Telecom and battery cabinets stand outdoors and hold equipment that outdoor air must not reach. On a 35 °C day ventilation can't hold them at 35 °C. Their operators need an air conditioner that fits into the cabinet's door, works unattended and drains its condensate outdoors. Fans and electronics must be replaceable from the cabinet side while the unit stays on the door. Beside batteries, the refrigerant must not burn.

The door is sheet 1 to 3 mm thick with a cut-out of 450 x 750 mm. It has M5 fixings in two upright rows 470 mm apart, at ±107.5 and ±222.5 mm from mid-height, and in two level rows 770 mm apart, at 0 and ±130 mm. The same rows have ten spare M5 clearance holes: at 0 and ±317.5 mm, and at ±189 mm. The site's cables end in pluggable terminals: power with 3 poles at 7.62 mm, signals with 10 poles at 5.08 mm.

The maker builds 2,000 units a year. It has a sheet-metal shop, a paint line, a refrigeration line and an assembly hall. Regular suppliers do machining, castings, plastics, rubber, extrusions, tubework, springs and electronics.

| Need | Target or limit |
|---|---|
| Cooling, 35 °C outdoors and in the cabinet | at least 900 W |
| Input at that point | at most 400 W |
| Surroundings | -40 to 55 °C; must still run with 55 °C on both sides |
| Supply | 230 V, 50 Hz, behind a 10 A breaker |
| Depth from the door's faces, without site cables | 50 mm into the cabinet, 160 mm outdoors |
| Mass, for the door's hinges | at most 35 kg |
| Protection between outdoors and cabinet | IP55 |
| Moving and live parts | out of reach of a 12 mm test finger |
| Works cost | at most €450, with at most €40,000 of tooling |

**Design reasoning**

## What the numbers ask for

The hard case for heat is 35 °C on both sides. The hard case for the compressor is 55 °C on both sides. Cold is a third case: at -40 °C refrigerant condenses into the compressor's oil.

Weight is mild. 35 kg on 14 door fixings is 35 x 9.81 / 14 = 25 N each. Depth and sealing shape the unit more than strength does.

## Fitting a compressor into a thin door unit

| Choice | Option | Result |
|---|---|---|
| Place on the door | wholly outdoors | cover to louvres takes 176 mm; limit 160 |
| | **through the cut-out** | 42 mm inside, 137 mm outside |
| Parting the two air spaces | flat wall, full height | 90 for the cabinet's fan + 1 + 129 for the compressor on its feet = 220 mm; at most 213 with a 3 mm door |
| | **L-shaped partition** | the compressor stands under a shelf, 8 to 136 mm behind the cover's face |
| Refrigerant | R290 | burns |
| | R410A | critical at about 71 °C, too low for condensing in 55 °C air |
| | **R134a** | about 23.6 bar with 55 °C on both sides |
| Expansion | thermostatic valve | follows the load, costs more |
| | **capillary** | one tube, right at one working point |
| Housing | moulded hood | a mould for 487 x 786 mm would use up the tooling money |
| | **folded sheet** | standard tools |

The partition's wall stands 90 mm behind the cover's face, and its shelf is 243 mm above the hood's underside. Cabinet air enters the round grille, falls behind the evaporator, crosses it and leaves by the rectangular grille. Outdoor air enters low louvres, passes the compressor, rises behind the partition and leaves through the condenser.

## 900 watts from two coils

The bought rotary compressor has a 42 mm bore, a 36.34 mm roller and a height of 19 mm: π/4 x (42² - 36.34²) x 19 = 6.6 cm³ a turn. At 2,850 rpm I expect 6.7 g/s. At about 150 J/g that is 1,005 W.

Both coils use 7 mm copper tube in two staggered rows, with 200 fins over 340 mm. The evaporator has 18 tubes and about 2.6 m² of fin, the condenser 28 tubes and 4 m². All neighbouring tubes are 21 mm apart, so one hairpin serves both coils. At 26 bar an expanded tube sees 2.6 x 6.44 / (2 x 0.43) = 19.5 MPa, which is low for soft copper.

Backward-curved fans push against coils and grilles. I expect 240 m³/h of cabinet air and 380 m³/h outdoors, both to be tested.

A 25 W belt heater with its own thermostat warms the oil for the -40 °C case. A pressure switch stops the compressor at 26 bar.

## Keeping the compressor's shaking out of the panels

The compressor weighs about 5.8 kg and stands on three soft grommets of about 35 N/mm. √(105,000 / 5.8) / 2π = 21 Hz, against its 47.5 Hz, so about a quarter of the shaking passes. Its two lines hang in loops to follow it.

The partition carries the inner fan, the condenser and the electrical box. A 28 x 26 mm channel up its back should lift its first mode to about 69 Hz, clear of fans and compressor; this is to be tested.

The inner impeller hangs on the partition, but its inlet ring is on the cover. The radial gap is 65.5 - 63.75 = 1.75 mm. Close holes in the fan's bracket and close slots in the cover therefore locate them to each other.

## Keeping weather out and condensate moving

Seals at cover and door are 3 mm foam. Steel spacers let the screws squeeze it to 2 mm and no further. Sealant shuts bend reliefs and laps.

The case is 446 x 746 mm, so it has 2 mm a side in the cut-out. Rivet heads and drain collars behind the flange stand only 1.3 mm proud. The unit goes in from the cabinet. The hood follows from outdoors, on ten screws through the door with bonded sealing washers.

A soft foam frame runs from condenser to hood, so that hot exhaust can't return to the louvres.

The tray's floor falls 1% from both ends to a drain. An overflow stands 3 mm above the floor at the drain and 6 mm below the rim. Each has its own falling hose to an open outlet, so no trapped water can freeze.

## Processes for 2,000 a year

| Pieces | Material | Process and what it asks |
|---|---|---|
| Cover, hood | galvanised steel DX51D, 1 mm | turret punching for 503 and 644 square holes; the hood's upper and lower lips are separate angles, as our brake can't fold all four |
| Case, partition, bulkhead, electrical box | the same, 1 mm; base 1.5 | laser and bend; reliefs at the corners |
| Flange angles, fan brackets | the same, 1.5 mm | laser and bend |
| Back panel; evaporator end plates | aluminium 5052-H32 | laser; laser and bend |
| Fins | aluminium 1050-H14 | stamped with collars that set the pitch |
| Hairpins, bends, lines | copper | bent; hairpins expanded into the fins |
| Line adapters | copper | turned |
| Tray | ABS | moulded with both spigots, 1° of draft |
| Bezel, keys | ABS V0 | moulded |
| Drain fittings | acetal | turned |
| Gaskets, linings, seals | foam | mostly die-cut, self-adhesive |

Mass decides the 1 mm panels. The hood alone has about 0.7 m², or 5.5 kg. All the 1 mm steel panels weigh about 16 kg, and 1.5 mm would add 8 kg.

Bought parts include the compressor, fans, inlet rings, drier, valve, pressure switch, heater, hoses, glands, terminals and fasteners.

## Assembly while the joints can still be reached

1. Join base and bulkhead, and bolt down the compressor with its two lines.
2. Lace, expand and braze the coils.
3. Build partition, right side, tray, coils and drier as one chassis. Lay the right-hand sealant before the tray hides its corner.
4. Slide the chassis on to the lines and braze from the open left side. Test, evacuate, charge, and pinch the charging stub.
5. Fit heater and hoses. Lay the left-hand sealant, then rivet on left side and top.
6. Fit fans and the bench-wired electrical box, then back panel, flanges, cover and hood.

## Check against the brief

| Target | Verdict |
|---|---|
| Cooling 900 W | to be tested; 1,005 W worked out, about 960 W after the inner fan's own 45 W |
| Input 400 W | to be tested; 345 W estimated |
| -40 to 55 °C | to be tested; with 55 °C on both sides the pump needs about 1.08 of the motor's 1.1 N m |
| Supply | running met: 230 V, at most 2.4 A by estimate, 6.3 A fuse, 10 A breaker; starting not shown: the compressor's starting current must be checked against the curves of both, then tested |
| Depth | met: 41.8 of 50 mm inside, over the cable-tie bridges; 137 of 160 mm outside, over the louvres |
| Mass 35 kg | to be weighed; estimates run from 28 to 32 kg |
| IP55 | to be tested |
| 12 mm finger | met: grille holes are 9.5 mm square and louvres open 5.5 mm; the 20 mm drain holes in the hood's floor face the closed base |
| Door and terminals | met: same cut-out, hole rows (470 and 770 mm) and pole pitches (7.62 and 5.08 mm); with a 3 mm door the hood's 12 mm screws need 1 + 1.5 + 2 + 3 + 1 + 2 = 10.5 mm |
| Service from the cabinet side | met: fans and boards come out once the cover is off |
| Condensate outdoors | met: both hoses end in the base, over holes in the hood's floor |
| Unattended running | to be tested; probes, pressure switch and alarm contact are drawn, the controller's software isn't in the model yet |
| Non-flammable refrigerant | met: R134a |
| Cost and tooling | not costed; folded sheet, the capillary, shared hairpins and few moulds serve it; parts, labour and tools must be priced against €450 and €40,000 before release |

Weak spots still open:

- The torque margin with 55 °C on both sides is only 2%. The compressor's maker must confirm the motor for this, also at low mains voltage, or we need a stronger one.
- On a 3 mm door the exhaust foam is squeezed just 10%, against 25% on a 1.5 mm door. Thick doors need a thicker frame.
- The evaporator's foam covers the left column of the supply grille, 14 of 406 holes. That column should be left out.
- The partition's sealant is laid by hand in three lengths, and much of it is out of reach later. Step 5 must gain a leak check of the partition, before fans and box go in.

design.py (build123d, millimetres) builds the pieces and their assembly, and ends with product, the parts list, where each made piece names the folder of its shop programs. Part 1 of 6:

FILE: design.py
"""Door-mounted outdoor cabinet air conditioner: 1000 W of cooling, 230 V, R134a.

x = 0 is the middle, y = 0 the face that looks into the cabinet, z = 0 the underside of the hood.
Cabinet air goes in at the round grille, down behind the evaporator and out at the rectangular grille.
Outdoor air goes in at the hood's louvres, past the compressor, up behind the partition and out through the condenser.
"""
import math

from build123d import *


# ---------------------------------------------------------------- sheet and holes
T = 1  # panels; every inside bend radius is one thickness
T_HEAVY = 1.5  # base, flange angles, fan brackets
RELIEF = 1  # at the ends of bends
SEAM = 0.5  # between neighbouring edges
CORNER_GAP = 0.3
TAB = 19  # riveted or bolted flange, over the outside
TAB_HOLE = 11  # its holes, from the outside of the bend
M3_CLEAR, M4_CLEAR, M5_CLEAR, M8_CLEAR = 3.2, 4.5, 5.5, 8.5
M4_WIDE = 5  # clearance where the holes lie across bends
M4_CLOSE, M4_CLOSE_COATED, PILOT_SLOT = 4.2, 4.4, 6  # holes and slots that locate
CLINCH_M4, CLINCH_M5, STANDOFF_D, STUD_D, MOUNT_STUD_D = 5.4, 6.4, 4.2, 4, 6
RIVET_D, RIVET_L, RIVET_SHORTENS = 3.2, 8, 1.2  # grips 1.5 to 3
RIVET_HOLE, BARE_RIVET_HOLE = 3.5, 3.4  # the powder leaves 3.36 of the first
FLANGE_NUT_H, EARTH_NUT_H = 4.6, 3.2
LOCK_WASHER_T, MOUNT_WASHER_T, BOARD_WASHER_T = 1, 1.6, 0.6
SNAP_GRIP = 1.3  # from rim to catch of all that snaps into a panel, which is 1.14 thick with its powder
BEAD, SMALL_BEAD = 5, 3  # fillets of sealant
STANDOFF = 10
BOARD_T, BOARD_CORNER = 1.6, 2

# ---------------------------------------------------------------- case
CASE_W, CASE_H = 446, 746
FLANGE = 20  # both legs of the mounting angles
SIDE = CASE_W / 2
INNER = SIDE - T
BOTTOM = FLANGE
TOP = BOTTOM + CASE_H
MID = (BOTTOM + TOP) / 2
FRONT = 3  # the case's front lips, behind the cover and its gasket
BACK = 164.5
CONDENSER_BACK = BACK - 2
LIP, BASE_LIP = 15, 25
OPENING = SIDE - LIP
LIP_X = SIDE - LIP / 2
END_RIVETS_Y = (55, 125)
WEEP_D = 6
WEEP_HOLES = [(-190, 105), (30, 105), (190, 105)]  # rain leaves through base and hood

# ---------------------------------------------------------------- mounting flange: door cut-out 450 x 750, M5 fixings on 470 x 770
# On site the hood comes off, and the case goes through the door from inside: behind the flange nothing stands more than 1.3 off its walls.
# It hangs on 14 M5 studs of the door, or on self-sealing bolts put through from outside; the nuts lie in the cabinet.
# The hood's ten screws then pass through the door, and carry only the hood.
DOOR = 1.5  # its sheet, 1 to 3, goes between gasket and hood; as delivered, and as drawn, the hood stands that much further forward
FLANGE_Y = 37  # the face that seats on the door
FLANGE_HOLE = 12  # from the case
FRAME_W, FRAME_H = CASE_W + 2 * FLANGE, CASE_H + 2 * FLANGE
FLANGE_CORNER = 8
FLANGE_SLOT = (9, 6)
FLANGE_SLOTS_Z = (-222.5, -107.5, 107.5, 222.5)
FLANGE_HOLES_X, FLANGE_HOLE_D, HOOD_SCREW_HOLE = (-130, 0, 130), 6.5, 6
FLANGE_GAP = 2 * T_HEAVY + RELIEF  # between the angles, at each corner
ANGLE_SCREW_Y = 25
ANGLE_SCREWS_Z = (-345, -115, 115, 345)
ANGLE_SCREWS_X = (-165, -55, 55, 165)
FOAM, FOAM_FITTED = 3, 2  # sealing foam, free and squeezed
COVER_SPACER, HOOD_SPACER, DOOR_SPACER, SPACER_GRIP = (7, 4.3), (10, 5.3), (10, 6.4), 0.5  # screws and nuts clamp through these, and so set the squeeze

# ---------------------------------------------------------------- hood
HOOD_W, HOOD_H = FRAME_W + T, FRAME_H
HOOD_FRONT = FLANGE_Y + FOAM_FITTED
EXHAUST_FOAM, EXHAUST_FITTED = 10, 7.5  # free, and with the door in: squeezed 40% as delivered, 25% on this door, 10% on one of 3
HOOD_BACK = CONDENSER_BACK + EXHAUST_FITTED - DOOR + T
HOOD_LIP, HOOD_LAP = 17, 12
BOLT_HEAD_NOTCH = 15  # the hood's lip keeps 7 from each of the door's bolts: room for a washer of 11 that lies 1.4 off
HOOD_WASHER, HOOD_WASHER_T, WASHER_SEAL_BORE, WASHER_SEAL_LIP = (11, 8.25), 1, 4.7, 0.15  # steel ring and rubber core
HOOD_SCREWS_Z = (-317.5, 0, 317.5)
HOOD_SCREWS_X = (-189, 189)
LOUVRE_L, LOUVRE_W, LOUVRE_H = 76, 10, 6.5
LOUVRE_GRID = (82, 14, 5, 15)  # pitches and counts
LOUVRE_Z = 159

# ---------------------------------------------------------------- cover
COVER_W, COVER_H = CASE_W + 2 * (SEAM + T), CASE_H + 2 * (SEAM + T)
COVER_DEPTH = 15
COVER_SCREWS_Z = [167.5 + 190 * k for k in range(4)]
COVER_SCREWS_X, COVER_SCREW_LOW = (-197.5, 0, 197.5), 34.5
COVER_LINING = 5
RAIL_TOP, RAIL_DEPTH, RAIL_FOOT, RAIL_LIP = 238, 25, 14, 10
RAIL_L, RAIL_FULL, RAIL_END_DEPTH = 412, 360, 12
COVER_LINING_Z = (BOTTOM + BASE_LIP, RAIL_TOP - RAIL_FOOT)
MESH, MESH_PITCH = 9.5, 12  # square holes of all grilles
RETURN_ROWS = (5, 7, 9, 11, 11, 11, 11, 11, 9, 7, 5)
SUPPLY_AT, SUPPLY_COUNT = (9, 339), (29, 14)
BRIDGE_X, BRIDGE_Z = 190, 482  # lanced bridges for tying the site's cables
BRIDGE_L, BRIDGE_W, BRIDGE_H = 16, 4, 2.8
LABEL_T = 0.2
WARNING_LABEL, WARNING_LABELS_AT = (27, 37), [(-5.5, 644), (164, 608.5)]
NOTICE_LABEL, NOTICE_LABEL_AT = (106, 65), (127.5, 217.5)

# ---------------------------------------------------------------- partition and bulkhead
WALL_Y = 90  # the partition's cabinet-side face
SHELF_Z = 243  # top of its shelf
SHELF_LIP_Z = 254
SHELF_TAB_Y = (59, 86)
PARTITION_RIVETS_Z = (275, 425, 575, 725)
CROSS_RIVETS_X = (-150, 0, 150)
BULKHEAD_Y, BULKHEAD_TOP = 140, 262
BULKHEAD_RIVETS_Z = (60, 145, 230)
RIB_X, RIB_Z, RIB_DEPTH, RIB_FOOT = -39, (28, 256), 17, 15  # stiffens the bulkhead beside the fan bracket's left foot
# A channel up the partition's back lifts its first mode to 69 Hz (56 with hinged edges, 72 with rigid ones), clear of fan and compressor at 42.5 and 47.5.
CHANNEL_W, CHANNEL_DEPTH, CHANNEL_Z = 28, 26, (246, 762)
CHANNEL_RIVETS_Z = (255, 325, 400, 480, 545, 605, 685, 753)
BACK_SCREWS_Z = (285, 511, 737)
LEFT_BOND_Z, RIGHT_BOND_Z, BULKHEAD_BOND_Z, BASE_BOND_Y, TOP_BOND_X = 690, 350, 190, 90, 75  # studs that earth the riveted panels
LINING = 3

# ---------------------------------------------------------------- fans: backward-curved impellers on external-rotor motors
INNER_FAN_AT, INNER_FAN_D = (-86.5, 644.5), 175
OUTER_FAN_AT, OUTER_FAN_D = (85, 133), 190
FAN_DEPTH = 65  # motor base to impeller mouth
FAN_BOLT_CIRCLE, FAN_THREAD = 58, 6
FAN_BASE_D, FAN_BASE_H = 76, 9
FAN_ROTOR_D, FAN_ROTOR_TOP = 90, 44
FAN_CORE = (70, 18, 32)  # the laminations: across, from, to
FAN_SLOTS, FAN_SLOT_R, FAN_SLOT_SIZE, FAN_END_TURNS = 12, 25, (14, 6), 7
FAN_YOKE_D, FAN_BARS, FAN_BAR_R, FAN_BAR_D = 86, 17, 38, 3
FAN_AIR_GAP, FAN_CROWN_T, FAN_HUB_D, FAN_SPOKES, FAN_SPOKE_W = 0.5, 3, 16, 5, 4
FAN_SHAFT_D, BEARING_D, BEARING_W, INNER_RACE_D, OUTER_RACE_BORE, BALL_D, BALLS = 8, 22, 7, 12, 18, 4, 7  # ball bearing 608
FAN_BEARINGS_Z = (5, 32)
IMPELLER_BACK, IMPELLER_SHROUD, IMPELLER_WALL, IMPELLER_MOUTH = 12, 52, 1.5, 134
BLADES = 7
RING_THROAT, RING_D, RING_H, RING_R, RING_LAP = 125.5, 170, 14, 10, 2
RING_CIRCLE, RING_OPENING = 158, 145
INNER_FAN_Y = T + RING_H - RING_LAP + FAN_DEPTH
OUTER_FAN_Y = BULKHEAD_Y - RING_H + RING_LAP - FAN_DEPTH
BRACKET_W, BRACKET_FOOT, BRACKET_EDGE, BRACKET_PITCH = 64, 18, 7.5, 44
INNER_BRACKET_SPAN, OUTER_BRACKET_SPAN = 178, 208  # between the legs
# With its edges, tails and the bulkhead's rib, the outer fan's first mode lies at 75 Hz: 1.8 x its own speed, 1.6 x the compressor's.
INNER_BRACKET_RIM, OUTER_BRACKET_RIM, RIM_SHORT = 9, 13, 6  # the web's turned edges, and how far they end before the legs
TAIL_X, TAIL_W, TAIL_L = 84, 32, 95  # from the outer fan's axis; the impeller passes between the lugs that hold them
FAN_SPIGOT, SPIGOT_PLAY, FAN_LEAD_UP = 27, 0.2, 4
INNER_TIE, OUTER_TIE, TIE_BAR = (70, 0), (-70, 24), 10  # where each motor's cable is tied to its bracket
OUTER_TIE_ANGLE = 90
RIM_TIE = (-15, 8.5)  # and the outer one again beside its plug: along the upper edge, and out from the web

# ---------------------------------------------------------------- coils: 7 mm tube in two staggered rows, 21 x 18.19
TUBE_D, TUBE_WALL, TUBE_PITCH = 7, 0.45, 21
COLLAR_D, EXPANDED_D = 7.25, 7.3  # the hairpins are laced with 0.25 of play, and a bullet then swells their legs tight
EXPANDED_BORE = math.sqrt(EXPANDED_D ** 2 - TUBE_D ** 2 + (TUBE_D - 2 * TUBE_WALL) ** 2)
ROW_PITCH = TUBE_PITCH * math.sin(math.radians(60))
COIL_DEPTH = 2 * ROW_PITCH
COIL_X, COIL_L = -153, 340
COIL_MID = COIL_X + COIL_L / 2
FIN_T = 0.15
FIN_PITCH = 1.7  # 2.6 m2 in the evaporator, 4 m2 in the condenser
PACK = 40  # fins come off the press in counted packs, which are laced end to end
BAFFLE_FOAM, BAFFLE_FITTED, BAFFLE_LAYERS = 10, 7, 2  # in place of one layer of 20, which the die can't cut
EVAPORATOR_Y, EVAPORATOR_Z, EVAPORATOR_TUBES = T + BAFFLE_LAYERS * BAFFLE_FITTED, 249, 9
CONDENSER_Y, CONDENSER_Z, CONDENSER_TUBES = CONDENSER_BACK - COIL_DEPTH, 430, 14
EVAPORATOR_H, CONDENSER_H = EVAPORATOR_TUBES * TUBE_PITCH, CONDENSER_TUBES * TUBE_PITCH
TUBE_PROUD, HAIRPIN_PROUD = 7, 2  # beyond the end plates
HAIRPIN_LEG = HAIRPIN_PROUD + COIL_L + 2 * T + TUBE_PROUD
SOCKET = 6  # lap of a brazed joint
RETURN_LEG = 10
TUBE_END = COIL_X - T - TUBE_PROUD
EVAPORATOR_SCREWS_Z = (445, 461)
PLATE_EAR, PLATE_EDGE = 20, 8
BAFFLE_LAP, EXHAUST_LAP, EXHAUST_GRIP = 14, 10, 1  # foam laps this far on to the fins; the back panel's window pinches it
EXHAUST_COUNT = (28, 23)

# ---------------------------------------------------------------- compressor, heights from the base's top face
COMPRESSOR_AT = Vector(-112, 72, BOTTOM + T_HEAVY)
SHELL_D, SHELL_WALL, SHELL_LOW, SHELL_TOP, SHELL_CORNER, LID_SEAM_Z = 98, 2.5, 6.5, 174.5, 14, 152
LID_T, DISH_R = 4.5, 80  # at 26 bar: 140 MPa in the lid, 110 in the dished bottom
FOOT_R, FOOT_Z, FOOT_T, FOOT_HOLE = 61, 13.5, 2.5, 15
MOUNT_D, MOUNT_H, MOUNT_WALL, MOUNT_SOLE = 22, 21.5, 2.5, 1.5  # under load; on 3 x 35 N/mm the compressor floats at 21 Hz, and a quarter of its shaking passes
MOUNT_GAP, MOUNT_PLAY = 1.5, 1  # under the washer and round the sleeve, which are only stops for transport
SLEEVE_D, SLEEVE_WALL, SLEEVE_L = 9, 1.25, MOUNT_H + MOUNT_GAP
PUMP_BORE, PUMP_Z, PUMP_H, ECCENTRIC, CRANK_D = 42, 32, 19, 2.8, 14  # 6.6 cm3 a turn
PUMP_D, PLATE_H, JOURNAL_D, SUB_JOURNAL_L, CRANKPIN_D, PUMP_LUG_W = 66, 8, 24, 18, 24, 34
PUMP_BOLT_R, PUMP_BOLT_ANGLE, PUMP_BOLT_L = 27, 20, 33
MUFFLER_H, MUFFLER_T, MUFFLER_GAP = 8, 0.8, 1.5
PUMP_TOP = PUMP_Z + PUMP_H
OIL_FILM, OIL_BORE, OIL_HOLE = 0.03, 6, 2
ROLLER_D = PUMP_BORE - 2 * (ECCENTRIC + OIL_FILM)
VANE_ANGLE, VANE_T, VANE_L, VANE_SPRING_D = 160, 3.2, 18, 8
VANE_TIP = ECCENTRIC * math.cos(math.radians(VANE_ANGLE)) + math.sqrt(((ROLLER_D + VANE_T) / 2) ** 2 - (ECCENTRIC * math.sin(math.radians(VANE_ANGLE))) ** 2) - VANE_T / 2
VALVE_ANGLE, VALVE_R, VALVE_PORT, REED_L = 140, 20, 6, 16
SHELL_BORE = SHELL_D - 2 * SHELL_WALL
MOTOR_BORE, MOTOR_Z, MOTOR_H = 50, 83, 62  # 1.1 N m: with 55 degrees C outdoors the pump takes 0.94 at 21 bar, and 1.08 at 23.6 bar if the cabinet is as hot
STATOR_SLOTS, SLOT_R, SLOT_SIZE, END_TURNS = 24, 32, (11, 4.5), 13
MOTOR_AIR_GAP, CAGE_BARS, CAGE_R, CAGE_BAR_D, END_RING = 0.5, 18, 21, 4, (48, 28, 6)
ACCUMULATOR_D, ACCUMULATOR_LOW, ACCUMULATOR_TOP, ACCUMULATOR_WALL, ACCUMULATOR_CORNER = 40, 68, 158, 1.5, 12
STRAP_Z, STAND_PIPE_Z, STRAINER_Z = (118, 132), 133, 141
SUCTION_PORT = Vector(-74, 0, 166)
DISCHARGE_PORT = Vector(-21, 21, 182.5)
CAP_D, CAP_FLAT, CAP_H, CAP_WALL, CAP_CORNER, CAP_GASKET_LAP = 68, 24, 23.5, 2, 8, 1  # its flat passes the discharge stub
CAP_BOSS_D, CAP_BOSS_X, CAP_BOSS_Z, PEG_D = 17, 37, 12, 3
POST_D, POST_H, POST_THREAD, CAP_WASHER_T, CAP_BOLT_L = 9, 18, 9, 1, 12
PIN_CLUSTER_AT, PIN_CIRCLE, PIN_D, PIN_INSIDE, PIN_H, PIN_TAB_Z = Vector(-2, -18), 13.4, 2.3, 11, 8, (5, 17)
PIN_BOSS_D, PIN_BOSS_H, GLASS_D, GLASS_COLLAR_D, GLASS_H = 23, 1, 5, 8, 4
COMPRESSOR_PINS = {name: PIN_CLUSTER_AT + Vector(PIN_CIRCLE / 2, 0).rotate(Axis.Z, angle) for name, angle in (("common", 180), ("run", 60), ("start", -60))}
PROTECTOR_AT, PROTECTOR_D, PROTECTOR_H, PROTECTOR_TAGS, PROTECTOR_SEAT = Vector(5, 18), 20, 10, 8, 1.5
EARTH_TAG_AT = Vector(-14, 4)
TAG = (6.3, 0.8, 8)  # push-on tag
HEATER_Z, HEATER_W, HEATER_T, HEATER_ANGLE = 50, 14, 3, -35  # a belt round the sump: 25 W keep the oil 30 K over the outdoor air, so that the charge stays out of it
HEATER_HEAD, HEATER_BAND_W, HEATER_LOCK, HEATER_LOCK_ANGLE = (8, 20, 24), 9, (8, 18), -55

# ---------------------------------------------------------------- refrigerant lines
LINE_D, LINE_WALL, LINE_BEND = 6.35, 0.5, 12  # 1/4 inch, which enters an expanded hairpin
SUCTION_D, SUCTION_BEND, SUCTION_FOAM = 8, 16, 6
BRAZE_PLAY = 0.1
DISCHARGE_X, DISCHARGE_HIGH, DISCHARGE_LOW, DISCHARGE_JOG = -211, 223, 90, 660
TEE_Z, TEE_ARM, TEE_WALL, TEE_ANGLE = 540, 11, 0.8, 45
STEM_REACH, STEM_RISE, PRESSURE_SWITCH_D, PRESSURE_SWITCH_H = 26, 50, 18, 28
SUCTION_X, SUCTION_HIGH, SUCTION_LOW, SUCTION_LOOP = -209, 212, 76, (-160, 20)
DRIER_X, DRIER_Y, DRIER_Z, DRIER_D, DRIER_L, DRIER_PORTS = -190, 119.8, 305, 20, 85, 9
DESICCANT_Z, DRIER_WALL, SCREEN_T, PORE_D, PORE_PITCH = (22, 70), 0.7, 0.4, 3, 4.5
STUB_RISE, STUB_REACH, PINCH_AT, PINCH_FLAT, PINCH_TAPER = 22, 41, 21, 4, 6
ACCESS_Z, ACCESS_ARM, ACCESS_ANGLE = 218, 12, -65  # the low side's service valve looks out at the front, beside the left lip
FLARE_THREAD, FLARE_PITCH, FLARE_Z, ACCESS_CAP_L, ACCESS_FLATS = 11.1, 1.27, (20, 31), 12, 13  # SAE flare 1/4 inch, 7/16-20 UNF
CAPILLARY_D, CAPILLARY_WALL, CAPILLARY_BEND = 2.5, 0.65, 8  # bore 1.2, 1.1 m long: passes 6.6 g/s from 13.1 bar and 5 K of subcooling
CAPILLARY_COIL_R, CAPILLARY_COIL_Z, CAPILLARY_PITCH, CAPILLARY_TURNS = 19, 286, 3, 6
CAPILLARY_X, CAPILLARY_LOW = -189, 235
DRIER_NECK, PAST_NECK, PAST_ADAPTER = 8, 9, 12  # the capillary's tips stand this far beyond their brazes, out of the filler's reach
STOP_ANGLE, CAPILLARY_JOG = 30, 4.5  # a bend at each mouth is its depth stop
TIE_W, TIE_T, TIE_HEAD = 2.5, 1, (5, 4.7, 3.6)
ADAPTER_L = 12
NIPPLE_BORE, NIPPLE_BARE = 5.3, 2  # of the suction line's adapter; it shows this far between its two brazes
PROBE_D, PROBE_L = 6, 25
POCKET_BEND, POCKET_INSET, POCKET_Z = 7, 1, 396  # one pocket beside the crown of that return bend of the evaporator, one on the liquid line
PIPE_SEAL_T, PIPE_SEAL_SQUEEZE, PIPE_SEAL_GRIP = 10, 0.8, 0.75  # pressed by the left wall; its holes, as a share of the pipes
BAND_W, BAND_T, LINER_T, LINER_W, LINER_GRIP, BAND_REACH = 12, 0.5, 1, 14.4, 0.2, 8.5  # rubber-lined P-clips; the screw lies this far from the pipe
CLIP_SCREW_Y, DRIER_CLIP_Z, RISER_CLIP_Z = DRIER_Y + DRIER_D / 2 + BAND_REACH, 350, 500
DISCHARGE_Y = CLIP_SCREW_Y - BAND_REACH - LINE_D / 2
PIPE_BRACKET_W, PIPE_BRACKET_PITCH = 38, 22

# ---------------------------------------------------------------- condensate
TRAY_X, TRAY_Y = (-182, 207), (FRONT + T + SEAM, 64.5)  # it catches 8.5 beyond the face where the air leaves the fins
TRAY_H, TRAY_WALL, TRAY_CORNER, TRAY_FILLET, TRAY_DRAFT = SHELF_LIP_Z - SHELF_Z, 2, 5, 3, 1
TRAY_ROOT_R = 0.5
TRAY_FALL, TRAY_LAND = 0.01, 14  # the floor falls from both ends to a level land round the drain
SEAT_SIZE, SEATS_Y = (12, 1.4, 5), (24, 54)  # ribs under and over the floor, on which the coil's end plates stand
FUNNEL_D, FUNNEL_L, FUNNEL_STEP, FUNNEL_WALL = 13, 5, 3, 1.4
# Drain and overflow each fall through a hose of their own to an open, upright outlet, so that no water stands in the frost.
DRAIN_AT, OVERFLOW_AT = (-46, 32), (-46, 54)  # in the shelf
DRAIN_OUTLET_AT, OVERFLOW_OUTLET_AT = (-46, 96), (-52, 120)  # in the base
OVERFLOW_H = 5  # its crest lies 3 over the tray's floor and 6 under the rim
DRAIN_THREAD, DRAIN_COLLAR, DRAIN_COLLAR_H, DRAIN_BORE, DRAIN_NECK, DRAIN_SPIGOT = 12, 17, 1.3, 7, 10, 12
DRAIN_PITCH, DRAIN_RUN_OUT, DRAIN_END = 1.5, T + 2.3, -DRAIN_NECK - DRAIN_SPIGOT
DRAIN_SEAL_D, DRAIN_SEAL, DRAIN_SEAL_FITTED = 20, 3, 2.5
HOSE_D, HOSE_BORE, HOSE_BEND, SPIGOT_D, HOSE_CLIP_W = 12, 9, 30, 9.5, 7
DRAIN_KNEES_Z, OVERFLOW_KNEES_Z = (150, 65), (165, 80)
HOSE_TOP, HOSE_END = SHELF_Z - FUNNEL_L - FUNNEL_STEP, BOTTOM + DRAIN_NECK
SHELF_DRAIN_D, HOOD_DRAIN_D = 14.5, 20

# ---------------------------------------------------------------- electrics
BOX_X, BOX_W = 129.5, 121  # its side walls are the cheeks of the terminal recess
BOX_Z = (480, 745)
BOX_LEFT, BOX_RIGHT = BOX_X - BOX_W / 2, BOX_X + BOX_W / 2
BOX_SCREWS = [(49, 677), (49, 551), (201, 570)]
BOX_FLANGE_X = 41
BOX_STUDS = [(83, 733), (176, 733), (121, 494), (155, 494)]
RECESS_TOP, RECESS_LOW, RECESS_DEPTH = 587.5, 524, 14  # its lower side is a ramp of 45 degrees
RECESS_SCREWS_Z = (551, 575)
TERMINAL_Z, PLUG_H = 553.5, 18
SIGNAL_X, SIGNAL_POLES, SIGNAL_PITCH, SIGNAL_PROUD = 107, 10, 5.08, 6  # pluggable terminal, 5.08 pitch
POWER_X, POWER_POLES, POWER_PITCH, POWER_PROUD = 163.5, 3, 7.62, 11  # pluggable terminal, 7.62 pitch, screw flanges
POWER_W, POWER_EAR = 37, 4
HEADER_H, HEADER_DEPTH, HEADER_RIM, HEADER_PLAY = 14, 12, 1, 0.2
CUT_OUT_PLAY = 0.4  # round each header; the powder leaves 0.26
LATCH_W, LATCH_L, LATCH_T, LATCH_ROOM, LATCH_BARB, LATCH_RAMP, LATCH_INSET = 8, 10, 1, 0.9, 0.7, 4, 9  # four arms hold each header
NOSE_H, NOSE_L = 8, 8
DETENT_H, DETENT_IN, DETENT_OUT = 0.5, 1.7, 0.8  # the signal plug's two sprung detents, with a ramp each way
SIGNAL_ENTRY, POWER_ENTRY, ENTRY_DOWN = (3, 4), (4.5, 5.5), 0.5  # the wires' ways into the plugs
HEADER_PIN, SOLDER_TAG_W, CONTACT_T, CONTACT_SUNK = 1, 2.8, 0.5, 1.5
CLAMP_SCREW_D, CLAMP_WELL_D, CLAMP_WELL, CLAMP_SCREW_Z = 3, 4.5, 3, 7
CONTROL_BOARD, CONTROL_BOARD_Z, CONTROL_HOLES = (108, 110), 667, (98, 100)
CONTROL_SOCKETS = {"J1": (-38, -48.5), "J2": (-6, -38.9), "J3": (3.5, -48.5), "J4": (28.5, -48.5), "J5": (-40, 30), "J6": (11, 29.5), "J7": (-8, 49),  # pin 1 of each
                   "J9": (-13.5, -48.5), "J10": (37, 48.5)}
FUSE_AT, FUSE_PINS, FUSE_HOLE = (38.75, -36.5), 22.5, 2.7  # holder 5x20
PROBE_NETS, PRESSURE_NETS = ["AIR", "GND", "EVAPORATOR", "GND", "CONDENSER", "GND"], ["+12V", "PRESSURE_OK"]
DISPLAY_NETS = ["+5V", "GND", "DATA", "CLOCK", "LATCH", "KEYS"]
# The signal terminal's first six poles are low voltage. The seventh has no pin, and parts them from the alarm's contact: 250 V 2 A, fused on site.
SIGNAL_NETS, ALARM_NETS = ["RS485_A", "RS485_B", "GND", "DOOR", "GND", "REMOTE"], ["ALARM_NO", "ALARM_COM", "ALARM_NC"]
RUN_CAPACITOR_AT, RUN_CAPACITOR_D, RUN_CAPACITOR_H, RUN_CAPACITOR_TAGS = (94, 58), 40, 70, (16, 7)
EARTH_ON_WALL, EARTH_ON_FLOOR, LUG_T = [(178, 585), (128, 578)], [(172, 32), (130, 32)], 0.8  # a stud each for supply, inner fan, outer fan and compressor
BOND_ON_BOX, BOND_ON_COVER = (46, 600), WARNING_LABELS_AT[1]  # the studs of the cover's earth lead; a label lies over the second
EARTH_TAB_D, EARTH_TAB_REACH = 9, 7
BUSHING_D, BUSHING_BORE, BUSHING_HOLE = 12, 9, 12.2  # the powder leaves 12.06
GLAND_D, GLAND_HOLE = 12, 12.2  # gland hole M12
GLANDS_X, GLAND_Y = (0, 176, -30), 77  # compressor, outer fan and heater; their caps hang in the compressor's bay, open to a spanner
SENSOR_GLAND_X, SENSOR_GLANDS_Z = -190, (455, 575)  # condenser probe and pressure switch
BOX_ENTRIES_X, FAN_ENTRY_Z, HEATER_ENTRY_Z, PROBE_ENTRY = (140, 170), 580, 558, (45, 690)
TIE_MOUNT_H = 4.6
MOTOR_PLUGS_Z = 458  # between the evaporator and the box
OUTER_FAN_PLUG_AT = (130, 50, 178)  # a sealed pair over its bracket, where the fan is unplugged for a change
TIE_MOUNTS = {"coil": (-207, 430), "low": (-207, 548), "side": (-207, 685), "top": (-140, 745), "end": (-20, 745),  # the probes' way round the fan
              "inner fan": (42, FAN_ENTRY_Z), "compressor": (-20, MOTOR_PLUGS_Z), "compressor feed": (56, MOTOR_PLUGS_Z), "heater": (-60, 490), "heater entry": (42, HEATER_ENTRY_Z)}
BOX_TIE_Z, SIGNAL_TIE, ALARM_TIE, OUTER_FAN_TIE = 515, (28, 650), (42, 655), (113, 42)
COMPRESSOR_CABLE_D, FAN_CABLE_D, HEATER_CABLE_D, PROBE_CABLE_D = 6.4, 5.7, 5, 3.2
GLAND_SEAL_D, GLAND_SEAL_Z, GLAND_SEAL_L, GLAND_SQUEEZE = 9.5, 10, 8, 0.4
GLAND_FLATS, GLAND_H, GLAND_BORE, GLAND_TAIL, GLAND_HEX, GLAND_NECK, GLAND_WASHER, GLAND_WASHER_FITTED = 15, 21, 7, 7, 5, 13, 1.2, 1
AIR_PROBE_AT, CLIP_REACH, CLIP_T = (48, 640), 11, 1.2

# ---------------------------------------------------------------- display
DISPLAY_Z = 674
BEZEL, BEZEL_T, BEZEL_CORNER = (82, 47), 1.5, 5
DISPLAY_CUTOUT, BEZEL_RIM, BEZEL_PLAY, WINDOW_LEDGE, ROOT_R = (57, 42), 1.2, 0.4, 1.5, 0.35
WINDOW, WINDOW_UP = (42, 20), 6.7
KEYS, KEY_PITCH, KEY_DOWN, KEY_D, KEY_PROUD, KEY_TRAVEL = 4, 12.7, 13.3, 9, 0.8, 0.25
KEY_STEM, KEY_GRIP, KEY_BRIM, KEY_LIFT = 5.4, 0.06, 1.6, 0.6  # on the switch's stem, and behind the bezel
KEYS_AT = [((k - (KEYS - 1) / 2) * KEY_PITCH, -KEY_DOWN) for k in range(KEYS)]
DISPLAY_BOARD, DISPLAY_HOLES, DISPLAY_SOCKET_AT = (80, 44), (70, 34), (20.5, 15.5)
SWITCH_W, SWITCH_BODY, SWITCH_RIM, SWITCH_H, SWITCH_BUTTON, SWITCH_SQUARE, SWITCH_LEGS = 6, 3.5, 4.3, 7.3, 3.5, 2.4, (6.5, 4.5)

LEFT, RIGHT, FORE, AFT, DOWN, UP = (-1, 0, 0), (1, 0, 0), (0, -1, 0), (0, 1, 0), (0, 0, -1), (0, 0, 1)
STANDING = (Align.CENTER, Align.CENTER, Align.MIN)
HANGING = (Align.CENTER, Align.CENTER, Align.MAX)


# ================================================================ places
def at(x, y, z, way=UP):
    """A place whose own z points that way."""
    return Location(Plane((x, y, z), x_dir=AFT if way[0] else RIGHT, z_dir=way))


def raised(places, by):
    return [place * Pos(0, 0, by) for place in places]


def behind(places, stack):
    """The far side of a stack of sheets, facing away."""
    return [place * Pos(0, 0, -stack) * Rot(180, 0, 0) for place in places]


def corners(centre, wide, high):
    return [(centre[0] + i * wide / 2, centre[1] + k * high / 2) for i in (-1, 1) for k in (-1, 1)]


def on_circle(centre, d):
    """Four holes on a bolt circle, at 45 degrees."""
    return corners(centre, d / math.sqrt(2), d / math.sqrt(2))


def bracket_holes(centre, span):
    return corners(centre, span + 2 * (BRACKET_FOOT - BRACKET_EDGE), BRACKET_PITCH)


def on_sides(points):
    return [at(way[0] * SIDE, y, z, way) for way in (LEFT, RIGHT) for y, z in points]


def every(groups):
    return [place for places in groups.values() for place in places]


def tube_rows(count, low_row):
    """The tubes of the front and the rear row, from the fin's lower front corner."""
    return [[((row + 0.5) * ROW_PITCH, (k + (0.25 if row == low_row else 0.75)) * TUBE_PITCH) for k in range(count)] for row in (0, 1)]


# Tubes in the order of flow. Evaporator: down the front row, up the rear. Condenser: zigzag downward, so that it drains.
EVAPORATOR_ROWS, CONDENSER_ROWS = tube_rows(EVAPORATOR_TUBES, 0), tube_rows(CONDENSER_TUBES, 1)
EVAPORATOR_CIRCUIT = EVAPORATOR_ROWS[0][::-1] + EVAPORATOR_ROWS[1]
CONDENSER_CIRCUIT = sorted(CONDENSER_ROWS[0] + CONDENSER_ROWS[1], key=lambda tube: -tube[1])
EVAPORATOR_ENDS = [Vector(TUBE_END, EVAPORATOR_Y + y, EVAPORATOR_Z + z) for y, z in EVAPORATOR_CIRCUIT]
CONDENSER_ENDS = [Vector(TUBE_END, CONDENSER_Y + y, CONDENSER_Z + z) for y, z in CONDENSER_CIRCUIT]


def u_bends(ends, x):
    """A place midway between each pair of tubes, its own y from the one to the other."""
    return [Location((x, (a.Y + b.Y) / 2, (a.Z + b.Z) / 2), (math.degrees(math.atan2(b.Z - a.Z, b.Y - a.Y)), 0, 0)) for a, b in zip(ends[::2], ends[1::2])]


COILS = {"evaporator": EVAPORATOR_ENDS, "condenser": CONDENSER_ENDS}
FIN_PACKS = {coil: [at(COIL_X + k * PACK * FIN_PITCH, y, z, RIGHT) for k in range(round(COIL_L / (PACK * FIN_PITCH)))]
             for coil, y, z in (("evaporator", EVAPORATOR_Y, EVAPORATOR_Z), ("condenser", CONDENSER_Y, CONDENSER_Z))}
HAIRPINS = {coil: u_bends(ends, COIL_X + COIL_L + T + HAIRPIN_PROUD) for coil, ends in COILS.items()}
RETURN_BENDS = {coil: u_bends(ends[1:], TUBE_END + SOCKET - RETURN_LEG) for coil, ends in COILS.items()}
SHELF_PIPES = [(CAPILLARY_X, EVAPORATOR_ENDS[0].Y, CAPILLARY_D), (SUCTION_X, EVAPORATOR_ENDS[-1].Y, SUCTION_D)]
POCKETS = [Pos(RETURN_BENDS["evaporator"][POCKET_BEND - 1].position + Vector(POCKET_INSET - TUBE_PITCH / 2, (LINE_D + TUBE_D) / 2, -PROBE_L / 2)),
           at(DRIER_X + (DRIER_PORTS + LINE_D + TUBE_D) / 2, DRIER_Y, POCKET_Z)]
TEE = Location((DISCHARGE_X, DISCHARGE_Y, TEE_Z), (0, 0, TEE_ANGLE))  # its branch points along its own x
PRESSURE_SWITCH = TEE * Pos(STEM_REACH, 0, STEM_RISE)
ACCESS = Location((SUCTION_X, EVAPORATOR_ENDS[-1].Y, ACCESS_Z), (0, 0, ACCESS_ANGLE))  # its valve points along its own x
CAPILLARY_COIL = at(DRIER_X - CAPILLARY_JOG, DRIER_Y + CAPILLARY_COIL_R, CAPILLARY_COIL_Z, RIGHT) * Rot(0, 0, 180)
CAPILLARY_TIES = [CAPILLARY_COIL * Rot(0, 0, 360 * turn) * at(CAPILLARY_COIL_R, 0, (turn + (CAPILLARY_TURNS - 1) / 2) * CAPILLARY_PITCH, AFT) for turn in (0.25, 0.75)]
PIPE_BRACKETS = [Pos(x + d / 2 + LINER_T + BAND_T, WALL_Y + T, z) for x, d, z in ((DRIER_X, DRIER_D, DRIER_CLIP_Z), (DISCHARGE_X, LINE_D, RISER_CLIP_Z))]
CLIP_HOLE = at(0, CLIP_SCREW_Y - WALL_Y - T, 0, LEFT)
PIPE_BRACKET_HOLES = [at(TAB_HOLE, -T, side * PIPE_BRACKET_PITCH / 2, AFT) for side in (-1, 1)]
DRIER_CLIP, RISER_CLIP = PIPE_CLIPS = [bracket * CLIP_HOLE for bracket in PIPE_BRACKETS]

INNER_FAN = at(INNER_FAN_AT[0], INNER_FAN_Y, INNER_FAN_AT[1], FORE)
OUTER_FAN = at(OUTER_FAN_AT[0], OUTER_FAN_Y, OUTER_FAN_AT[1], AFT)
DISPLAY = at(BOX_X, 0, DISPLAY_Z, FORE)
SWITCHES = [DISPLAY * Pos(x, y, -STANDOFF) for x, y in KEYS_AT]
SIGNAL = at(SIGNAL_X, RECESS_DEPTH, TERMINAL_Z, FORE)
POWER = at(POWER_X, RECESS_DEPTH, TERMINAL_Z, FORE)
POWER_PINS = [POWER * Pos(k * POWER_PITCH, 0) for k in (-1, 0, 1)]  # live, neutral, earth
SIGNAL_PINS = [SIGNAL * place for place in GridLocations(SIGNAL_PITCH, 0, SIGNAL_POLES, 1)]
SIGNAL_TAGS, ALARM_TAGS = [SIGNAL * Pos(side * (SIGNAL_POLES - len(nets)) * SIGNAL_PITCH / 2, 0) for side, nets in ((-1, SIGNAL_NETS), (1, ALARM_NETS))]
PLUG_SCREWS = [(side * (POWER_POLES + 1) / 2 * POWER_PITCH, 0) for side in (-1, 1)]
RUN_CAPACITOR = at(*RUN_CAPACITOR_AT, BOX_Z[0] + T)
AIR_PROBE_CLIP = at(AIR_PROBE_AT[0] - CLIP_REACH, WALL_Y, AIR_PROBE_AT[1], FORE)
PROBES = [*POCKETS, AIR_PROBE_CLIP * at(0, -PROBE_L / 2, PROBE_D / 2 + CLIP_T, AFT)]
FEET = [Pos(COMPRESSOR_AT) * place for place in PolarLocations(FOOT_R, 3, rotate=False)]
SHELF_GLANDS = [at(x, GLAND_Y, SHELF_Z - T, DOWN) for x in GLANDS_X]
PARTITION_GLANDS = SHELF_GLANDS + [at(SENSOR_GLAND_X, WALL_Y, z, FORE) for z in SENSOR_GLANDS_Z]
BOX_BUSHINGS = [at(BOX_LEFT - T, GLAND_Y, FAN_ENTRY_Z, LEFT), at(BOX_LEFT - T, *PROBE_ENTRY, LEFT), *[at(x, GLAND_Y, BOX_Z[0], DOWN) for x in BOX_ENTRIES_X],
                at(BOX_LEFT - T, GLAND_Y, HEATER_ENTRY_Z, LEFT)]
TIES = {"Partition": [at(x, WALL_Y, z, FORE) for x, z in TIE_MOUNTS.values()],
        "Electrical box": [*[at(x, WALL_Y - T, BOX_TIE_Z, FORE) for x in BOX_ENTRIES_X], at(BOX_LEFT, *SIGNAL_TIE, RIGHT), at(BOX_RIGHT, *ALARM_TIE, LEFT),
                           at(*OUTER_FAN_TIE, BOX_Z[0], DOWN)]}
CONTROL = at(BOX_X, WALL_Y - STANDOFF, CONTROL_BOARD_Z, FORE)
COMPRESSOR = Pos(COMPRESSOR_AT)
SHELL_LID = COMPRESSOR * Pos(0, 0, SHELL_TOP)
HEATER = COMPRESSOR * Pos(0, 0, HEATER_Z) * Rot(0, 0, HEATER_ANGLE)
CAP_GLAND = at(CAP_BOSS_X, 0, CAP_BOSS_Z, RIGHT)
GLANDS = [*PARTITION_GLANDS, SHELL_LID * CAP_GLAND]
VANE = COMPRESSOR * Rot(0, 0, VANE_ANGLE) * at(VANE_TIP, 0, PUMP_Z + PUMP_H / 2, RIGHT)
VANE_SPRING_L = SHELL_BORE / 2 - 1 - VANE_TIP - VANE_L
PUMP_BOLTS = [place * Pos(0, 0, PUMP_Z - PLATE_H) for place in PolarLocations(PUMP_BOLT_R, 4, PUMP_BOLT_ANGLE)]
DRAIN, OVERFLOW = DRAINS = [at(*point, SHELF_Z) for point in (DRAIN_AT, OVERFLOW_AT)]
OUTLETS = [at(*point, BOTTOM, DOWN) for point in (DRAIN_OUTLET_AT, OVERFLOW_OUTLET_AT)]
HOSE_CLIPS = [at(place.position.X, place.position.Y, z) * Rot(0, 0, 45) for ends in zip(DRAINS, OUTLETS) for place, z in zip(ends, (HOSE_TOP - 2 - HOSE_CLIP_W, HOSE_END + 2))]
TAIL_HOLES = [(side * TAIL_X, BRACKET_EDGE - TAIL_L) for side in (-1, 1)]
FAN_LUGS = [Pos(OUTER_FAN_AT[0] + x, OUTER_FAN_Y, BOTTOM + T_HEAVY) for x, _ in TAIL_HOLES]
LUG_STUD = at(0, T_HEAVY, OUTER_FAN_AT[1] + BRACKET_EDGE - TAIL_L - BOTTOM - T_HEAVY, FORE)
LUG_STUDS = [lug * LUG_STUD for lug in FAN_LUGS]

# Fasteners by what they hold; each place is the face under the head, or under its washer.
SCREWS = {
    "cover left": [at(-LIP_X, 0, z, FORE) for z in COVER_SCREWS_Z],
    "cover right": [at(LIP_X, 0, z, FORE) for z in COVER_SCREWS_Z],
    "cover top": [at(0, 0, TOP - LIP / 2, FORE)],
    "cover base": [at(x, 0, COVER_SCREW_LOW, FORE) for x in COVER_SCREWS_X],
    "cover box": [at(x, 0, z, FORE) for x, z in BOX_SCREWS],
    "cover ring": [at(x, 0, z, FORE) for x, z in on_circle(INNER_FAN_AT, RING_CIRCLE)],
    "angle left": [at(-SIDE - T_HEAVY, ANGLE_SCREW_Y, MID + z, LEFT) for z in ANGLE_SCREWS_Z],
    "angle right": [at(SIDE + T_HEAVY, ANGLE_SCREW_Y, MID + z, RIGHT) for z in ANGLE_SCREWS_Z],
    "angle top": [at(x, ANGLE_SCREW_Y, TOP + T_HEAVY) for x in ANGLE_SCREWS_X],
    "angle base": [at(x, ANGLE_SCREW_Y, BOTTOM - T_HEAVY, DOWN) for x in ANGLE_SCREWS_X],
    "back left": [at(-LIP_X, BACK + T, z, AFT) for z in BACK_SCREWS_Z],
    "back right": [at(LIP_X, BACK + T, z, AFT) for z in BACK_SCREWS_Z],
    "back top": [at(0, BACK + T, TOP - LIP / 2, AFT)],
    "back bulkhead": [at(0, BACK + T, BULKHEAD_TOP + LIP / 2, AFT)],
    "evaporator": [at(x, WALL_Y - T, z, FORE) for x in (COIL_X - T + TAB_HOLE, COIL_X + COIL_L + T - TAB_HOLE) for z in EVAPORATOR_SCREWS_Z],
    "recess": [at(x, RECESS_DEPTH + TAB_HOLE, z, way) for x, way in ((BOX_LEFT - T, LEFT), (BOX_RIGHT + T, RIGHT)) for z in RECESS_SCREWS_Z],
}
# Serrated washers on bare lands earth the flange angles, the back panel and the terminal panel.
EARTHING_SCREWS = {name: places for name, places in SCREWS.items() if name.split()[0] in ("angle", "back", "recess")}
# Three close slots place the cover, each with the angle of its length. With the fan bracket's, they leave 0.9 of play in the inlet ring's gap of 1.75.
COVER_PILOTS = [(SCREWS["cover top"][0], 90), (SCREWS["cover base"][1], 90), (SCREWS["cover left"][-1], 0)]


def screws(word):
    return [place for key, places in SCREWS.items() if word in key.split() for place in places]


def frame_nuts(word, t):
    return behind(SCREWS["cover " + word], FRONT + t) + behind(SCREWS["angle " + word], T_HEAVY + t) + behind(SCREWS.get("back " + word, []), T + t)


# Pressed-in fasteners by the sheet that carries them.
CLINCH_NUTS = {
    "Left side": frame_nuts("left", T),
    "Right side": frame_nuts("right", T),
    "Top panel": frame_nuts("top", T),
    "Base pan": frame_nuts("base", T_HEAVY),
    "Fan bulkhead": behind(SCREWS["back bulkhead"], 2 * T),
    "Partition": behind(SCREWS["evaporator"], 2 * T),
    "Electrical box": behind(SCREWS["cover box"], 2 * T),
    "Terminal panel": behind(SCREWS["recess"], 2 * T),
}
CONDENSER_STUDS = corners((COIL_MID, CONDENSER_Z + CONDENSER_H / 2), COIL_L + 2 * TAB_HOLE, CONDENSER_H + 2 * (PLATE_EAR - PLATE_EDGE))
INNER_BRACKET_STUDS, OUTER_BRACKET_STUDS = bracket_holes(INNER_FAN_AT, INNER_BRACKET_SPAN), bracket_holes(OUTER_FAN_AT, OUTER_BRACKET_SPAN)
OUTER_RING_STUDS = on_circle(OUTER_FAN_AT, RING_CIRCLE)
PIPE_BRACKET_STUDS = [bracket * hole for bracket in PIPE_BRACKETS for hole in PIPE_BRACKET_HOLES]
# Earth goes from the box to the bare partition, and from there to each coated panel by a clinched stud and a serrated nut. By the tab that the nut lies on:
BONDS = {
    "partition left": at(-SIDE, WALL_Y + TAB_HOLE, LEFT_BOND_Z, RIGHT),
    "partition right": at(SIDE, WALL_Y + TAB_HOLE, RIGHT_BOND_Z, LEFT),
    "partition top": at(TOP_BOND_X, WALL_Y + TAB_HOLE, TOP, DOWN),
    "bulkhead": at(SIDE, BULKHEAD_Y + TAB_HOLE, BULKHEAD_BOND_Z, LEFT),
    "base": at(SIDE, BASE_BOND_Y, BOTTOM + TAB_HOLE, LEFT),
}
STUDS = {
    "Partition": [at(x, WALL_Y + T, z, FORE) for x, z in INNER_BRACKET_STUDS + BOX_STUDS + [AIR_PROBE_AT]] + [at(x, WALL_Y, z, AFT) for x, z in CONDENSER_STUDS] + PIPE_BRACKET_STUDS,
    "Fan bulkhead": [at(x, BULKHEAD_Y + T, z, FORE) for x, z in OUTER_RING_STUDS + OUTER_BRACKET_STUDS],
    "Left side": [BONDS["partition left"]],
    "Right side": [BONDS[tab] for tab in ("partition right", "bulkhead", "base")],
    "Top panel": [BONDS["partition top"]],
}
EARTH_STUDS = {
    "wall": [at(x, WALL_Y, z, FORE) for x, z in EARTH_ON_WALL],
    "floor": [at(x, y, BOX_Z[0]) for x, y in EARTH_ON_FLOOR],
    "cheek": [at(BOX_LEFT - T, *BOND_ON_BOX, RIGHT)],
    "cover": [at(BOND_ON_COVER[0], 0, BOND_ON_COVER[1], AFT)],
}
IN_BOX = ("wall", "floor", "cheek")
EARTH_NUTS = {where: raised(studs, T + LOCK_WASHER_T) for where, studs in EARTH_STUDS.items()}  # each presses a serrated washer into the bare sheet
LUG_SEAT = T + LOCK_WASHER_T + EARTH_NUT_H
EARTH_TAB = EARTH_STUDS["cover"][0] * Pos(0, 0, LUG_SEAT)
STANDOFFS = {
    "Cover": [DISPLAY * Pos(x, y) * Rot(180, 0, 0) for x, y in corners((0, 0), *DISPLAY_HOLES)],
    "Electrical box": [at(x, WALL_Y, z, FORE) for x, z in corners((BOX_X, CONTROL_BOARD_Z), *CONTROL_HOLES)],
}
BOARD_SCREWS = {sheet: raised(places, STANDOFF + BOARD_T) for sheet, places in STANDOFFS.items()}  # under their washers

NUTS = {
    "inner ring": behind(SCREWS["cover ring"], 2 * T),
    "outer ring": [at(x, BULKHEAD_Y - T, z, FORE) for x, z in OUTER_RING_STUDS],
    "inner fan": [at(x, WALL_Y - T_HEAVY, z, FORE) for x, z in INNER_BRACKET_STUDS],
    "outer fan": [at(x, BULKHEAD_Y - T_HEAVY, z, FORE) for x, z in OUTER_BRACKET_STUDS],
    "condenser": [at(x, WALL_Y + 2 * T, z, AFT) for x, z in CONDENSER_STUDS],
    "box": [at(x, WALL_Y - T, z, FORE) for x, z in BOX_STUDS],
    **{f"{where} lugs": raised(studs, LUG_SEAT + LUG_T) for where, studs in EARTH_STUDS.items()},
    "pipes": raised(PIPE_BRACKET_STUDS, T + T_HEAVY),
    "probe": [at(AIR_PROBE_AT[0], WALL_Y - 2 * CLIP_T, AIR_PROBE_AT[1], FORE)],
    "fan tails": raised(LUG_STUDS, 2 * T_HEAVY),
    **{f"{tab} bond": raised([stud], T + (T_HEAVY if tab == "base" else T)) for tab, stud in BONDS.items()},
}
RIVETS = {
    "top": on_sides([(y, TOP - TAB_HOLE) for y in END_RIVETS_Y]) + [at(x, WALL_Y + TAB_HOLE, TOP) for x in CROSS_RIVETS_X],
    "partition": on_sides([(WALL_Y + TAB_HOLE, z) for z in PARTITION_RIVETS_Z] + [(sum(SHELF_TAB_Y) / 2, SHELF_Z - TAB_HOLE)]),
    "bulkhead": on_sides([(BULKHEAD_Y + TAB_HOLE, z) for z in BULKHEAD_RIVETS_Z]),
    "channel": [at(COIL_MID, WALL_Y, z, FORE) for z in CHANNEL_RIVETS_Z],
}
BASE_RIVETS = {
    "sides": on_sides([(y, BOTTOM + TAB_HOLE) for y in END_RIVETS_Y]),
    "bulkhead": [at(x, BULKHEAD_Y + TAB_HOLE, BOTTOM, DOWN) for x in CROSS_RIVETS_X],
}
FAN_SCREWS = {name: behind([fan * Pos(x, y) for x, y in on_circle((0, 0), FAN_BOLT_CIRCLE)], T_HEAVY) for name, fan in (("inner", INNER_FAN), ("outer", OUTER_FAN))}
LOCK_WASHERS = {**FAN_SCREWS, **{where: raised(studs, T) for where, studs in EARTH_STUDS.items()}, **EARTHING_SCREWS}
SCREW_HEADS = {name: raised(places, LOCK_WASHER_T if name in EARTHING_SCREWS else 0) for name, places in SCREWS.items()}


def on_flange(xs, zs):
    """Places all round the front of the mounting flange."""
    points = [(x, s * (CASE_H / 2 + FLANGE_HOLE)) for s in (-1, 1) for x in xs] + [(s * (SIDE + FLANGE_HOLE), z) for s in (-1, 1) for z in zs]
    return [at(x, FLANGE_Y - T_HEAVY, MID + z, FORE) for x, z in points]


HOOD_FIXINGS = on_flange(HOOD_SCREWS_X, HOOD_SCREWS_Z)
DOOR_FIXINGS = on_flange(FLANGE_HOLES_X, FLANGE_SLOTS_Z)
HOOD_SPACERS, DOOR_SPACERS = behind(HOOD_FIXINGS, T_HEAVY), behind(DOOR_FIXINGS, T_HEAVY)
COVER_SPACERS = behind([place for edge in ("left", "right", "top", "base") for place in SCREWS["cover " + edge]], T)
HOOD_NUTS = behind(HOOD_FIXINGS, T_HEAVY + FOAM_FITTED + T)


# ================================================================ features
def fold(plane, points, length, t=T):
    """A strip folded along these corners of one of its faces, with the metal on the left, length wide about the plane."""
    path = [Vector(*p) for p in points]
    ways = [(b - a).normalized() for a, b in zip(path, path[1:])]
    lefts = [Vector(-way.Y, way.X) for way in ways]
    other = [p + (a + b) * (t / (1 + a.dot(b))) for p, a, b in zip(path, lefts[:1] + lefts, lefts + lefts[-1:])]
    with BuildSketch(plane, mode=Mode.PRIVATE) as section:
        Polygon(*path, *other[::-1], align=None)
        for k in range(1, len(path) - 1):
            inside, outside = (other[k], path[k]) if ways[k - 1].cross(ways[k]).Z > 0 else (path[k], other[k])
            fillet(section.vertices().sort_by_distance(inside)[0], t)
            fillet(section.vertices().sort_by_distance(outside)[0], 2 * t)
    extrude(section.sketch, amount=length / 2, both=True)


def block(xs, ys, zs, mode=Mode.ADD):
    """A box between these limits."""
    with Locations((min(xs), min(ys), min(zs))):
        Box(*[abs(b - a) for a, b in (xs, ys, zs)], align=Align.MIN, mode=mode)


def cove(plane, corner, ways, r, length, mode=Mode.ADD):
    """What lies between a sharp corner and a bend of radius r in it; ways: the signs of the two legs."""
    with BuildSketch(plane, mode=Mode.PRIVATE) as section:
        with Locations(Vector(corner) + Vector(ways) * r):
            Rectangle(r, r, align=[Align.MAX if way > 0 else Align.MIN for way in ways])
            Circle(r, mode=Mode.SUBTRACT)
    extrude(section.sketch, amount=length, mode=mode)


def notch_sides(x, ys, zs):
    """Cuts away what lies further out than x, left and right."""
    for side in (-1, 1):
        block((side * x, side * HOOD_W), ys, zs, Mode.SUBTRACT)


def pierce(places, d, reach=5):
    with Locations(*places):
        Cylinder(d / 2, 2 * reach, mode=Mode.SUBTRACT)


def pilot_slots(places, wide, reach=5):
    """Short slots, each along its place's own x."""
    with BuildSketch(*places, mode=Mode.PRIVATE) as slots:
        SlotOverall(PILOT_SLOT, wide)
    extrude(slots.sketch, amount=reach, both=True, mode=Mode.SUBTRACT)


def rod(d, z0, z1, mode=Mode.ADD):
    with Locations((0, 0, z0)):
        Cylinder(d / 2, z1 - z0, align=STANDING, mode=mode)


def turned(*outline, mode=Mode.ADD):
    """Revolves an outline of (radius, height) about z."""
    with BuildSketch(Plane.XZ, mode=Mode.PRIVATE) as section:
        Polygon(*outline, align=None)
    revolve(section.sketch, Axis.Z, mode=mode)


def hexagon(flats, z0, z1):
    with BuildSketch(Plane.XY.offset(z0), mode=Mode.PRIVATE) as section:
        RegularPolygon(flats / 2, 6, major_radius=False)
    extrude(section.sketch, amount=z1 - z0)


def tube_along(path, d, wall, slit=None):
    """slit: the side on which a sleeve is cut open."""
    with BuildSketch(Plane(path @ 0, x_dir=slit, z_dir=path % 0), mode=Mode.PRIVATE) as section:
        Circle(d / 2)
        if wall < d / 2:
            Circle(d / 2 - wall, mode=Mode.SUBTRACT)
        if slit:
            Rectangle(d, SEAM, align=(Align.MIN, Align.CENTER), mode=Mode.SUBTRACT)
    sweep(section.sketch, path)


def bent_tube(points, d, wall, radius, slit=None):
    with BuildLine(mode=Mode.PRIVATE) as path:
        FilletPolyline(*points, radius=radius)
    tube_along(path.wire(), d, wall, slit)


def u_tube(leg, d, wall):
    """A half turn about the origin, one tube pitch wide; the legs end at x = leg."""
    r = TUBE_PITCH / 2
    with BuildLine(mode=Mode.PRIVATE) as path:
        Line((leg, -r), (0, -r))
        ThreePointArc((0, -r), (-math.copysign(r, leg), 0), (0, r))
        Line((0, r), (leg, r))
    tube_along(path.wire(), d, wall)


def pan(wide, high, deep, lip=0):
    """A folded pan with closed corners, its underside on z = 0; lip turns the rim of its left and right wall inward."""
    for plane, span, length, inward in ((Plane.XZ, wide, high, lip), (Plane.YZ, high, wide, 0)):
        half = span / 2
        walls = [(-half, deep), (-half, 0), (half, 0), (half, deep)]
        fold(plane, [(inward - half, deep), *walls, (half - inward, deep)] if inward else walls, length - 4 * T - 2 * SEAM)
    bend = 2 * T + SEAM
    for x, y in corners((0, 0), wide, high):
        i, k = math.copysign(1, x), math.copysign(1, y)
        block((x, x - i * T), (0, y - k * (T + CORNER_GAP)), (bend, deep - bend if lip else deep))
        block((0, x), (y, y - k * T), (bend, deep))


def frame(outer, inner, thick, corner=2):
    """A flat frame of cut sheet on z = 0."""
    with BuildSketch(mode=Mode.PRIVATE) as outline:
        RectangleRounded(*outer, corner)
        if inner:
            RectangleRounded(*inner, corner, mode=Mode.SUBTRACT)
    extrude(outline.sketch, amount=thick)


def local(home, places):
    """Places of the machine, as a piece that lies at home sees them."""
    return [home.inverse() * place for place in places]


# ================================================================ skin
COVER = at(0, 0, MID, AFT)  # its own y points down
HOOD = at(0, HOOD_BACK, MID, FORE)
HOOD_ANGLES = [Location((0, HOOD_FRONT, z), (0, turn, 0)) for z, turn in ((T, 0), (HOOD_H - T, 180))]
COVER_GASKET_AT = at(0, (T + FRONT + FOAM) / 2, MID, FORE)
